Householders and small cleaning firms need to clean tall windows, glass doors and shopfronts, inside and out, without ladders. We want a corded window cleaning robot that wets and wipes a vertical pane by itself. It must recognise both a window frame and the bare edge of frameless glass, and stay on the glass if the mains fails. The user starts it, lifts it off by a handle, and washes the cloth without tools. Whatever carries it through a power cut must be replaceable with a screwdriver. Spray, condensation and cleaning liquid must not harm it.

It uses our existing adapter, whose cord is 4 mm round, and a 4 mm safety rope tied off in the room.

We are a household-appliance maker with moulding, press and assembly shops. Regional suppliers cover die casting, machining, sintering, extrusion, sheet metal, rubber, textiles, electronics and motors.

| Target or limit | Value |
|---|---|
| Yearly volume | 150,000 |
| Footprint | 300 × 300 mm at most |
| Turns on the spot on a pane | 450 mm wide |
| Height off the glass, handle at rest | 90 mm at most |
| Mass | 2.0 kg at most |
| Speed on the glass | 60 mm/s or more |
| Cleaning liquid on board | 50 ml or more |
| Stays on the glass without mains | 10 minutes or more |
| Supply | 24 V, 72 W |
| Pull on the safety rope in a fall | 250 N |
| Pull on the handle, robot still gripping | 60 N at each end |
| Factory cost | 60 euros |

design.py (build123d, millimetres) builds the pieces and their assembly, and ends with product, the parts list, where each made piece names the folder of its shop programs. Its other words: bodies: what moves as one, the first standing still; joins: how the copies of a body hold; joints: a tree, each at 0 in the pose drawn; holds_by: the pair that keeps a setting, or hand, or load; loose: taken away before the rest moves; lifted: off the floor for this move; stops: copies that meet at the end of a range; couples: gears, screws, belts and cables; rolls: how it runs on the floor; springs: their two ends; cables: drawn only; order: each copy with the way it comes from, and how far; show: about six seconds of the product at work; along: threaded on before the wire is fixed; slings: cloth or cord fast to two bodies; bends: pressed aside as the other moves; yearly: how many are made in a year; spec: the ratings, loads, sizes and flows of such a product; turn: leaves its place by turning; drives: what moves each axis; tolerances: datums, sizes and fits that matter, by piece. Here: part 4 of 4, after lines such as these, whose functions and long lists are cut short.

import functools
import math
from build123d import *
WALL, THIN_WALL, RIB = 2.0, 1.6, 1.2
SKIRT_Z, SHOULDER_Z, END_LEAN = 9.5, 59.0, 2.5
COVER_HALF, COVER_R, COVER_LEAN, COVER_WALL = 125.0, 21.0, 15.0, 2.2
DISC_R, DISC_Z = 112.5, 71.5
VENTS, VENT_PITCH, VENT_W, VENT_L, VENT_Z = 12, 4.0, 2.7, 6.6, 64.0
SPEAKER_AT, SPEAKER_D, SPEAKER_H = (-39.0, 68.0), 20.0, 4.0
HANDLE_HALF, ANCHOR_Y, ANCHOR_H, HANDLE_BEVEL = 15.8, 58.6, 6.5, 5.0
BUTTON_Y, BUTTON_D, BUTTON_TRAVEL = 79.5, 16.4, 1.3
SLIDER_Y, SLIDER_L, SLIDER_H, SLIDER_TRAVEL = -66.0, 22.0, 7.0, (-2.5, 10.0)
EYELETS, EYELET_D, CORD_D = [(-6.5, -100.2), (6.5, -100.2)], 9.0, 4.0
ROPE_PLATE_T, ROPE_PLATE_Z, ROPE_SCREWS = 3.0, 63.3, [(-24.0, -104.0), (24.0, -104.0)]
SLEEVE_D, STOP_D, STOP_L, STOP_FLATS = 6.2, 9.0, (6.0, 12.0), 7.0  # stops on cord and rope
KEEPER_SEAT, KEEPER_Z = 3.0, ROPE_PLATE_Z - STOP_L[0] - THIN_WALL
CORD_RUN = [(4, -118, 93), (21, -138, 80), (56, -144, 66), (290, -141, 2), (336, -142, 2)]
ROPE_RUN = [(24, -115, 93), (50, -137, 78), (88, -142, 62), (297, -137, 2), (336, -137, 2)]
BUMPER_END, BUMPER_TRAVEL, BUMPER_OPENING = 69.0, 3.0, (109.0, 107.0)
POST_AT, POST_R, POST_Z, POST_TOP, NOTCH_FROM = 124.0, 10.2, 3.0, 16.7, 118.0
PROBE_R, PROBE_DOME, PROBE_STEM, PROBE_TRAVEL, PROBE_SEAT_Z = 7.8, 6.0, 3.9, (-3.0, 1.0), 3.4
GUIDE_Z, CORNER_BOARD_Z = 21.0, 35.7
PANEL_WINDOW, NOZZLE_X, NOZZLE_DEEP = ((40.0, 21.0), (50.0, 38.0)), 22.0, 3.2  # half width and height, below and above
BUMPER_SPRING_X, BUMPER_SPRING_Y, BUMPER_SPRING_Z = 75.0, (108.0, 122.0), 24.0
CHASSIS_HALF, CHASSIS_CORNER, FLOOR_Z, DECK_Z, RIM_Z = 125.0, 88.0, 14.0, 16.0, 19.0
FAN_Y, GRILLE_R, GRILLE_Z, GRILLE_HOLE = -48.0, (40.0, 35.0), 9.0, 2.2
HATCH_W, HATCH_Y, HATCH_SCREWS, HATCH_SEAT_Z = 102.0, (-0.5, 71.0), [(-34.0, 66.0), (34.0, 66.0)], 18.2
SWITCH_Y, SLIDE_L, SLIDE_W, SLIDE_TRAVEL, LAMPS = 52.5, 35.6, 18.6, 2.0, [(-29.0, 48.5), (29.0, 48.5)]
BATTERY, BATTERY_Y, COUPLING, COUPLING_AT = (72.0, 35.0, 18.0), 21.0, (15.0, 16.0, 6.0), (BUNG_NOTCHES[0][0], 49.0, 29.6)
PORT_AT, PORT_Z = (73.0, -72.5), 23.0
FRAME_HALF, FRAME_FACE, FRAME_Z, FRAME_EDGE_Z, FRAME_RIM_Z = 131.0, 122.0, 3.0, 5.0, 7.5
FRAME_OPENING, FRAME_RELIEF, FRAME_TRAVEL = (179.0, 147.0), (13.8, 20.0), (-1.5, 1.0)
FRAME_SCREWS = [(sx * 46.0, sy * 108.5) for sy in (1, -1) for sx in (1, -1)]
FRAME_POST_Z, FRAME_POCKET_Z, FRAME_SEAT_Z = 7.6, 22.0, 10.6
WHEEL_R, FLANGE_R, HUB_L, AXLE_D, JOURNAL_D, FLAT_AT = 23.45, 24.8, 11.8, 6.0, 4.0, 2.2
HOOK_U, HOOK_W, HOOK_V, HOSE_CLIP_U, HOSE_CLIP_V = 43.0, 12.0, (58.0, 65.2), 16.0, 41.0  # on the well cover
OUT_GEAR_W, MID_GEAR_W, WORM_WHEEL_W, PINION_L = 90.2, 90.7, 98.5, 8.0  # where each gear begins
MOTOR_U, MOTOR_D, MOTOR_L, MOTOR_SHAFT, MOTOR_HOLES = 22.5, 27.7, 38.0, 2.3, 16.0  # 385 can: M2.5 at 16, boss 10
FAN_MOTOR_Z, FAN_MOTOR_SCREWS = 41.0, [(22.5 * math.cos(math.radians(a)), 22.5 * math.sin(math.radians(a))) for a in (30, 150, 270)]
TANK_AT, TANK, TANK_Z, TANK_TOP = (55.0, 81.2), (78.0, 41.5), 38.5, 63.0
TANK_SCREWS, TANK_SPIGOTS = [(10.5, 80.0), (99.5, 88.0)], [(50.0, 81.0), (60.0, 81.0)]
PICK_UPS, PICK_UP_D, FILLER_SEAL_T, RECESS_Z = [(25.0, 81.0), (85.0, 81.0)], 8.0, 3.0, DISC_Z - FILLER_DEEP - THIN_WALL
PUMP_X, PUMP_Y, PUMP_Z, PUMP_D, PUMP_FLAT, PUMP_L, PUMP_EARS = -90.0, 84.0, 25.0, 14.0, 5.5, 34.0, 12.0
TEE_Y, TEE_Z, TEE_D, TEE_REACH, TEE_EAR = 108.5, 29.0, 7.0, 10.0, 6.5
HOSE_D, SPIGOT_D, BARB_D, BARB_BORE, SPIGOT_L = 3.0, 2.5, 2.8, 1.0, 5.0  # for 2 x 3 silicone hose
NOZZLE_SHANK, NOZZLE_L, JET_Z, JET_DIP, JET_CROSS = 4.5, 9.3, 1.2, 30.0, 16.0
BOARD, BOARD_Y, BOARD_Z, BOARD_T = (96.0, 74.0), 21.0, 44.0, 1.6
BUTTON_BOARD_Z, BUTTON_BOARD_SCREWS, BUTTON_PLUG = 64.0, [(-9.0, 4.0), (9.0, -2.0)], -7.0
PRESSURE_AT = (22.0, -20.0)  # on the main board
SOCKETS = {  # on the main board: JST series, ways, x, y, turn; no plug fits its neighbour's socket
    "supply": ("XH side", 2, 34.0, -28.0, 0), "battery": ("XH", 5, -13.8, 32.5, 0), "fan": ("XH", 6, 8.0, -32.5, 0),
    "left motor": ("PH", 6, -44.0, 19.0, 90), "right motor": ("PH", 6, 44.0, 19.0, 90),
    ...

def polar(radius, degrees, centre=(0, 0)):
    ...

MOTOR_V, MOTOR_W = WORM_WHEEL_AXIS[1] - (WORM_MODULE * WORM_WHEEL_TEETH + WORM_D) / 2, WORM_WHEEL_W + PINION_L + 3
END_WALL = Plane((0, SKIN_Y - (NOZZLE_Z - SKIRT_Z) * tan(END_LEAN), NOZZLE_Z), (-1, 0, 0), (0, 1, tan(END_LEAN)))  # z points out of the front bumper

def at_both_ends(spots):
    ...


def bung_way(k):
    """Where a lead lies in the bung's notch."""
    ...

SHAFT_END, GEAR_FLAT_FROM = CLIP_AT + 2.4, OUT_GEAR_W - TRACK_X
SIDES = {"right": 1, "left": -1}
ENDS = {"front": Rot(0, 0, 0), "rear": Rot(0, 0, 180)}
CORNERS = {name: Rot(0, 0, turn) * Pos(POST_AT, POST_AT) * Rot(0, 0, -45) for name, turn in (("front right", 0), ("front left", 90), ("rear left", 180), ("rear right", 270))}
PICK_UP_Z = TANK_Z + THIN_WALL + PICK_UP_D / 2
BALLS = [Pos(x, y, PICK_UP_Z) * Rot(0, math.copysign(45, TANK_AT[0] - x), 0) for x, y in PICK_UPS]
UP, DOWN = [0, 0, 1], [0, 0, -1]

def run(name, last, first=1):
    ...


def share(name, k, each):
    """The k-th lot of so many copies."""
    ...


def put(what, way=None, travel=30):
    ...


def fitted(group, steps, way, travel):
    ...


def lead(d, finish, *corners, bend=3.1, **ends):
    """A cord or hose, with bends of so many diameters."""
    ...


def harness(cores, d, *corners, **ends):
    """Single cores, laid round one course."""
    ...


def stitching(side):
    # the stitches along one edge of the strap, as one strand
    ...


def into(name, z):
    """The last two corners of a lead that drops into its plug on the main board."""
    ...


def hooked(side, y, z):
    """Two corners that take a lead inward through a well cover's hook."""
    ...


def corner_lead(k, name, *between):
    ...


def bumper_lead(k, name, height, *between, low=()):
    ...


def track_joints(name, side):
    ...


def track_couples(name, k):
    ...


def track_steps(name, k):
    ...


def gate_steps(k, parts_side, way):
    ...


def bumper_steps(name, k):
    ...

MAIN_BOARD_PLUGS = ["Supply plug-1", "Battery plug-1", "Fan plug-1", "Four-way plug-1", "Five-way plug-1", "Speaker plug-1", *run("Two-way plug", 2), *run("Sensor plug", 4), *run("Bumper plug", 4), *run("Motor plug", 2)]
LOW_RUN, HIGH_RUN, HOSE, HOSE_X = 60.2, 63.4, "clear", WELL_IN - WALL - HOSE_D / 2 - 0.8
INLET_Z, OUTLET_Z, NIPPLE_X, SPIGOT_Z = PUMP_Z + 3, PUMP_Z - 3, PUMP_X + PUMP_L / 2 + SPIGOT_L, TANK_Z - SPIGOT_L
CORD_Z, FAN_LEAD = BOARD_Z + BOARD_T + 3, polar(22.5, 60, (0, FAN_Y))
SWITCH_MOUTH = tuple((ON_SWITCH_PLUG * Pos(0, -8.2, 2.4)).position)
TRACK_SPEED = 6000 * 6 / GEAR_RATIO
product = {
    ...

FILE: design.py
    "joints": [
        *track_joints("right", 1), *track_joints("left", -1),
        {"name": "fan", "type": "hinge", "on": "frame", "moves": "impeller", "at": [0, FAN_Y, FAN_MOTOR_Z], "axis": DOWN},
        {"name": "pad float", "type": "slide", "on": "frame", "moves": "pad", "at": [0, 0, FRAME_SEAT_Z], "axis": UP, "range": FRAME_TRAVEL, "holds_by": "load", "lifted": True},
        {"name": "pad change", "type": "slide", "on": "pad", "moves": "cloth", "at": [0, 0, FRAME_Z], "axis": DOWN, "range": [0, 20], "loose": True},  # it sticks to the hook strips and is pulled off for washing
        *[{"name": f"{name} bumper", "type": "slide", "on": "frame", "moves": f"{name} bumper", "at": [0, ahead * 100, SHOULDER_Z - 1], "axis": [0, -ahead, 0], "range": [0, BUMPER_TRAVEL]} for name, ahead in (("front", 1), ("rear", -1))],
        *[{"name": f"{name} probe", "type": "slide", "on": name.split()[0] + " bumper", "moves": f"{name} probe", "at": list((corner * Pos(0, 0, GUIDE_Z)).position), "axis": UP, "range": PROBE_TRAVEL, "holds_by": "load", "lifted": True}
          for name, corner in CORNERS.items()],
        {"name": "strap", "type": "slide", "on": "frame", "moves": "slider", "at": [0, SLIDER_Y, DISC_Z], "axis": [0, 1, 0], "range": SLIDER_TRAVEL, "holds_by": "hand"},
        {"name": "button", "type": "slide", "on": "frame", "moves": "button", "at": [0, BUTTON_Y, DISC_Z + ANCHOR_H], "axis": DOWN, "range": [0, BUTTON_TRAVEL], "holds_by": ["Tact switch-1", "Tact plunger-1"]},
        {"name": "main switch", "type": "slide", "on": "frame", "moves": "switch", "at": [0, SWITCH_Y, FLOOR_Z], "axis": [1, 0, 0], "range": [0, SLIDE_TRAVEL], "holds_by": ["Slide switch-1", "Slide knob-1"]},
    ],
    "stops": [
        *[{"joint": "pad float", "at": at, "between": ["Pad frame-1", other]} for at, other in zip(FRAME_TRAVEL, ("Frame screw-1", "Chassis-1"))],
        *[{"joint": f"{name} bumper", "at": at, "between": [f"Bumper-{k}", "Top cover-1"]} for k, name in enumerate(ENDS, 1) for at in (0, BUMPER_TRAVEL)],
        *[{"joint": f"{name} probe", "at": at, "between": [f"{piece}-{k}", f"Corner post-{k}"]} for k, name in enumerate(CORNERS, 1) for at, piece in zip(PROBE_TRAVEL, ("Probe flag", "Edge probe"))],
        *[{"joint": "strap", "at": at, "between": ["Slider keeper-1", "Disc-1"]} for at in SLIDER_TRAVEL],
        *[{"joint": "button", "at": at, "between": ["Button-1", other]} for at, other in ((0, "Handle anchor-1"), (BUTTON_TRAVEL, "Disc-1"))],
        *[{"joint": "main switch", "at": at, "between": ["Slide knob-1", "Slide switch-1"]} for at in (0, SLIDE_TRAVEL)],
    ],
    "couples": [*track_couples("right", 1), *track_couples("left", 2)],
    # 6.4 mN m rated and 16 mN m at the driver's current limit, times 206, at 40% efficiency; at rest the worm and the motor's own friction hold the robot
    "drives": [
        *[{"joint": f"{name} track", "by": [f"Track motor-{k}", f"Track rotor-{k}"], "rated": 0.5, "peak": 1.3, "speed": round(TRACK_SPEED)} for k, name in enumerate(SIDES, 1)],
        {"joint": "fan", "by": ["Fan motor-1", "Fan rotor-1"], "rated": 0.016, "peak": 0.03, "speed": 20000 * 6},  # it takes 22 W at 2800 Pa and 2.8 l/s of leak, and 42 W at its rating
    ],
    # The suction draws the chassis down with 104 N. Frame springs, probes and the lip's friction take 15 N of it, which leaves 89 N on the belts; weight and wet pad ask 28 N of them
    "rolls": {"along": [0, 1, 0], "wheels": [[f"{name} track", *share("Wheel half", k, 4)[:2]] for k, name in enumerate(SIDES, 1)]},
    "slings": [[ply, "frame", "slider"] for ply in ("Strap face-1", "Strap core-1", "Strap lining-1")],
    "bends": [["Frame seal-1", "Pad frame-1"]],
    "springs": [
        *[{"copy": f"Frame spring-{k}", "from": ["pad", [x, y, FRAME_SEAT_Z]], "to": ["frame", [x, y, FRAME_POCKET_Z]]} for k, (x, y) in enumerate(FRAME_SCREWS, 1)],
        *[{"copy": f"Bumper spring-{k}", "from": ["frame", [x, y, BUMPER_SPRING_Z]], "to": ["front bumper" if y > 0 else "rear bumper", [x, math.copysign(BUMPER_SPRING_Y[1], y), BUMPER_SPRING_Z]]}
          for k, (x, y) in enumerate(at_both_ends([(BUMPER_SPRING_X, BUMPER_SPRING_Y[0])]), 1)],
        *[{"copy": f"Probe spring-{k}", "from": [f"{name} probe", list((corner * Pos(0, 0, PROBE_SEAT_Z)).position)], "to": [name.split()[0] + " bumper", list((corner * Pos(0, 0, POST_TOP - 1.7)).position)]}
          for k, (name, corner) in enumerate(CORNERS.items(), 1)],
    ],
    # Rails: 24 V 3 A from the adapter through the cord, a fuse, a P-FET and a diode; 12 to 16.6 V from the battery, charged at 0.3 A, through a second P-FET and diode;
    #   the higher of the two is VM, which a step-down converter brings to 3.3 V 2 A. The main switch turns both FETs on; off, the board takes 15 uA from the battery.
    # In a power cut the tracks and pumps stop and the fan goes on: VM stays over 11.4 V, and the pack lasts 22 minutes, or 12 at the fan's rating.
    #   The battery's and the fan's leads and plugs have two cores and contacts a pole, for 6 A.
    # Track motors: VM, 0.53 A peak, one DRV8871 each; their Hall encoders: 3.3 V, to the controller; one six-core lead each.
    # Fan: VM, 1.8 A at 24 V and 3.7 A on a low battery, its own driver, set by PWM and at full speed without it, with a tacho line; six cores.
    # Pumps: 3.3 V, 0.2 A, one MOSFET each; two cores.
    # Eight light gates: 3.3 V, one input each; three cores. Button and lamp: four cores. Main switch and two lamps: five cores.
    # Speaker: PAM8302A; two cores. Pressure sensor: on the board's I2C bus, with a tube to the suction room. There are no brakes.
    "cables": [
        # cord and safety rope are cut short: the adapter and the carabiner at their far ends are left out
        lead(CORD_D, "#c4c4c6 rubber", *CORD_RUN[::-1], (*EYELETS[0], CORD_RUN[0][2]), (*EYELETS[0], KEEPER_Z - 13.5), (SOCKETS["supply"][2], -72, 46), (SOCKETS["supply"][2], -45, CORD_Z), (SOCKETS["supply"][2], BOARD_Y + SOCKETS["supply"][3] - 12.6, CORD_Z)),
        lead(CORD_D, "#b0b0b0 fabric", *ROPE_RUN[::-1], (*EYELETS[1], ROPE_RUN[0][2]), (*EYELETS[1], ROPE_PLATE_Z - STOP_L[1])),
        *harness(5, 1.2, (COUPLING_AT[0], BATTERY_Y + BATTERY[1] / 2, COUPLING_AT[2]), (*bung_way(0), COUPLING_AT[2]), (*bung_way(0), LOW_RUN), *into("battery", LOW_RUN)),
        # the leads to hatch and cover have loops, so that both open before they are unplugged; the hatch's lies in the bay
        *harness(5, 0.9, SWITCH_MOUTH, (21, *SWITCH_MOUTH[1:]), (42, 57, 30.5), (42, 45, 30.5), (bung_way(1)[0], 45, 30.5), (*bung_way(1), 30.5), (*bung_way(1), LOW_RUN), *into("switch", LOW_RUN)),
        *harness(4, 0.9, *[(x, y, BUTTON_BOARD_Z + 2.4) for x, y in ((0, BUTTON_Y + BUTTON_PLUG - 8.2), (0, 60), (-9, 49), (-9, -2), (SOCKETS["button"][2], -2))], *into("button", BUTTON_BOARD_Z + 2.4)),
        *harness(2, 0.9, (SPEAKER_AT[0], SPEAKER_AT[1] - 5.5, 66), (-46, -4, 66), (-32, -4, 66), *into("speaker", 66)),
        *harness(6, 1.2, (*FAN_LEAD, FAN_MOTOR_Z + 1.2), (*FAN_LEAD, 63.6), *into("fan", 63.6)),
        *[core for name, side in SIDES.items() for core in harness(6, 1, (side * MOTOR_W, MOTOR_U + MOTOR_L + 4, MOTOR_V + 12), (side * MOTOR_W, MOTOR_U + MOTOR_L + 4, 51), (side * 80, 46, 62), hooked(side, HOOK_U - 3, 62)[0], *into(name + " motor", 62))],
        *harness(2, 0.9, (PUMP_X - 14, PUMP_Y, PUMP_Z + PUMP_FLAT), (PUMP_X - 14, PUMP_Y, LOW_RUN), *hooked(-1, HOOK_U + 0.8, LOW_RUN), (-32, 42, LOW_RUN), *into("front pump", LOW_RUN)),
        *harness(2, 0.9, (14 - PUMP_X, -PUMP_Y, PUMP_Z + PUMP_FLAT), (14 - PUMP_X, -PUMP_Y, LOW_RUN), *hooked(1, 4.4 - HOOK_U, LOW_RUN), *into("rear pump", LOW_RUN)),
        *corner_lead(0, "front right", (99.5, 56, LOW_RUN), *hooked(1, HOOK_U + 4, LOW_RUN)), *corner_lead(1, "front left", *hooked(-1, HOOK_U + 4, LOW_RUN)),
        *[core for k, name, side in ((2, "rear left", -1), (3, "rear right", 1)) for core in corner_lead(k, name, *hooked(side, 0.5 - HOOK_U, LOW_RUN), (side * 44, -38, LOW_RUN), (side * 40, -4, LOW_RUN))],
        *bumper_lead(0, "front right", HIGH_RUN, (98, 55, HIGH_RUN), *hooked(1, HOOK_U + 3.5, HIGH_RUN), low=[(86, 87), (104, 73)]), *bumper_lead(1, "front left", HIGH_RUN, *hooked(-1, HOOK_U + 3.5, HIGH_RUN)),
        *[core for k, name, side in ((2, "rear left", -1), (3, "rear right", 1)) for core in bumper_lead(k, name, LOW_RUN, *hooked(side, -3.5 - HOOK_U, LOW_RUN), (side * 40, -42, LOW_RUN), (side * 36, -6, LOW_RUN), (side * 38, 18, LOW_RUN))],
        stitching(1), stitching(-1),
        # silicone hoses: pick-ups to the tank's floor, suction room to sensor, tank to pumps, pumps to tees, tees to nozzles; each ends at its spigot's tip
        *[lead(HOSE_D, HOSE, (*barb, TANK_Z + THIN_WALL + SPIGOT_L), (*barb, PICK_UP_Z + 10.5), *[tuple((ball * Pos(0, 0, reach)).position) for reach in (10.5 * math.sqrt(2), PICK_UP_D / 2 + SPIGOT_L)]) for barb, ball in zip(TANK_SPIGOTS, BALLS)],
        lead(HOSE_D, HOSE, (*PORT_AT, PORT_Z), (*PORT_AT, HIGH_RUN), *hooked(1, -2 - HOOK_U, HIGH_RUN), (PRESSURE_AT[0], BOARD_Y + PRESSURE_AT[1], HIGH_RUN), (PRESSURE_AT[0], BOARD_Y + PRESSURE_AT[1], BOARD_Z + BOARD_T + 8)),
        lead(HOSE_D, HOSE, (*TANK_SPIGOTS[0], SPIGOT_Z), (*TANK_SPIGOTS[0], 22), (28, 92, 22), (6, 92, INLET_Z), (-42, 92, INLET_Z), (-55, PUMP_Y, INLET_Z), (NIPPLE_X, PUMP_Y, INLET_Z)),
        lead(HOSE_D, HOSE, (*TANK_SPIGOTS[1], SPIGOT_Z), (*TANK_SPIGOTS[1], 22), (HOSE_X, 66, 22), (HOSE_X, 46, HOSE_CLIP_V), (HOSE_X, -56, HOSE_CLIP_V), (57, -68, 47), (57, -PUMP_Y, 47), (57, -PUMP_Y, INLET_Z), (-NIPPLE_X, -PUMP_Y, INLET_Z)),
        *[lead(HOSE_D, HOSE, (end * NIPPLE_X, end * PUMP_Y, OUTLET_Z), (x, end * PUMP_Y, OUTLET_Z), (x, end * PUMP_Y, 48.5), (0, end * TEE_Y, 48.5), (0, end * TEE_Y, TEE_Z + TEE_REACH)) for end, x in ((1, -38), (-1, 49))],
        *[lead(HOSE_D, HOSE, (side * TEE_REACH, end * TEE_Y, TEE_Z), (side * NOZZLE_X, end * TEE_Y, TEE_Z), (side * NOZZLE_X, end * (END_WALL.origin.Y - NOZZLE_DEEP - NOZZLE_L), TEE_Z), end=f"{name} bumper")
          for name, end in (("front", 1), ("rear", -1)) for side in (1, -1)],
    ],
    "order": [
        put("Chassis-1"), put("Side panel-1", (1, 0, 0)), put("Side panel-2", (-1, 0, 0)), put(run("Panel screw", 4), DOWN, 20), put("Lead bung-1", UP), put(run("Tongue seal", 2), UP, 50),
        *track_steps("right", 1), *track_steps("left", 2),
        put("Fan gasket-1", UP, 55), put("Fan scroll-1", UP, 55),
        # with its wheel on, the fan is run and balanced in two planes to ISO 21940 G6.3, 0.15 g mm, by milling the wheel's two rims
        *fitted("fan", [put("Fan lid-1"), put("Fan motor-1, Fan rotor-1", UP), put(run("Fan motor screw", 3), UP), *fitted("fan wheel", [put("Impeller hub-1"), put("Impeller-1", UP, 15), put("Impeller shroud-1", DOWN, 10)], DOWN, 20), put("Fan nut-1", DOWN, 10)], UP, 50),
        put(run("Fan screw", 4), UP, 40), put("Exhaust duct-1", UP, 55), put(run("Duct screw", 2), UP, 50),
        *[step for k in range(5, 9) for step in gate_steps(k, UP, UP)],
        put(run("Bumper spring", 4), UP, 45), put(run("Hose tee", 2), UP, 45), put(run("Tee screw", 2), UP, 45), put(run("Pump pad", 2), UP, 50), put(run("Pump", 2), UP, 50), put(run("Pump strap", 2), UP, 45), put(run("Pump screw", 4), UP, 50),
        *fitted("electronics", [put("Main board-1"), put(MAIN_BOARD_PLUGS + ["Pressure sensor-1"], UP, 15)], UP, 30), put(run("Main board screw", 4), UP),
        *fitted("water tank", [put("Tank base-1"), put(run("Pick-up", 2), UP, 10), put("Tank-1", UP, 15)], UP, 40), put(run("Tank screw", 2), UP, 40),
        *bumper_steps("front", 1), *bumper_steps("rear", 2),
        *fitted("lid", [
            put("Disc-1"), *fitted("strap", [put("Strap lining-1"), put("Strap core-1", UP, 15), put("Strap face-1", UP, 15)], UP, 15),
            *fitted("anchor", [put("Handle anchor-1"), *fitted("lit button", [put("Button-1"), put("Light guide-1", DOWN, 15)], DOWN, 15)], UP, 20), put(run("Anchor screw", 3), DOWN, 25),
            put("Strap slider-1", UP, 20), put("Slider keeper-1", DOWN, 20), put(run("Slider screw", 2), DOWN, 25), put("Speaker-1", DOWN, 20), put("Filler seal-1", DOWN, 20),
            *fitted("button unit", [put("Button board-1"), put("Tact switch-1, Tact plunger-1", UP, 10), put("Button plug-1", UP, 10)], DOWN, 20), put(run("Button board screw", 2), DOWN, 20),
            put("Top cover-1", DOWN, 30), put(run("Disc screw", 5), DOWN, 40),
            *fitted("cord entry", [put("Cord block-1"), put(run("Eyelet", 2), DOWN, 12)], UP, 20), put("Rope plate-1", DOWN, 40), put("Cord stop-1, Rope stop-1", DOWN, 40),
            put("Cord keeper-1", DOWN, 40), put(run("Cord block screw", 2), DOWN, 40)], UP, 50),
        put(run("Case screw", 7), DOWN, 70), put(run("Rope plate screw", 2), DOWN, 70), put("Screw cap-1", DOWN, 20), put("Battery-1", DOWN, 40), put("Battery coupling-1", DOWN, 40),
        {"group": "hatch unit", "steps": [
            put("Hatch-1"), put(run("Lamp lens", 2), UP, 15), put("Battery pad-1", UP, 15), put("Switch slider-1", UP, 15),
            *fitted("switch unit", [put("Switch board-1"), put("Slide switch-1, Slide knob-1", DOWN, 12), put("Switch plug-1", UP, 12)], UP, 20),
            put(run("Switch board screw", 2), UP, 20)]},
        {"put": ["@hatch unit"], "turn": {"at": [0, HATCH_Y[0], FLOOR_Z], "axis": [-1, 0, 0], "angle": 20}, "path": [[0, *polar(4, -20)], [0, 0, -40]]},  # tongues first, then swung shut
        put(run("Hatch screw", 2), DOWN), put("Frame seal-1", DOWN, 20), put(run("Frame spring", 4), DOWN),
        *fitted("frame unit", [put("Pad frame-1"), put(run("Hook strip", 12), DOWN, 10)], DOWN, 20), put(run("Frame screw", 4), DOWN),
        *fitted("washable pad", [put("Pad backing-1"), put("Wiping pad-1", DOWN, 10)], DOWN, 10), put("Filler plug-1", UP, 25),
    ],
    "show": [
        {"move": {"main switch": SLIDE_TRAVEL, "button": BUTTON_TRAVEL}, "seconds": 0.3}, {"move": {"button": 0, "fan": 1440}, "seconds": 0.6},
        {"move": {"roll": 160, "fan": 5760}, "seconds": 2, "steady": True}, {"move": {"front bumper": BUMPER_TRAVEL, "fan": 6480}, "seconds": 0.4},
        {"move": {"front bumper": 0, "fan": 7200}, "seconds": 0.4}, {"move": {"roll": 0, "fan": 11520}, "seconds": 2, "steady": True},
        {"move": {"rear bumper": BUMPER_TRAVEL, "fan": 12240}, "seconds": 0.3},
    ],
    "tolerances": {"Drive shaft": {"features": [{"at": [side * FLAT_AT, 0, GEAR_FLAT_FROM + PINION_L / 2], "place": 0.02} for side in (1, -1)]}},  # the output gear slides onto these flats
    "spec": {"size": [270, 270, None], "grams": 1700, "volts": 24, "watts": 72,
             "loads": [{"on": "Rope stop-1", "newtons": 250, "way": UP}, {"on": "Strap slider-1", "newtons": 60, "way": UP}, {"on": "Handle anchor-1", "newtons": 60, "way": UP}],  # a fall; pulled off the pane with the fan on
             "flows": [{"of": "air", "bar": 0.028, "in": [0, FAN_Y, GRILLE_Z + 2 * WALL], "out": [2.5 - COVER_HALF, -8 * VENT_PITCH, VENT_Z]}]},
}
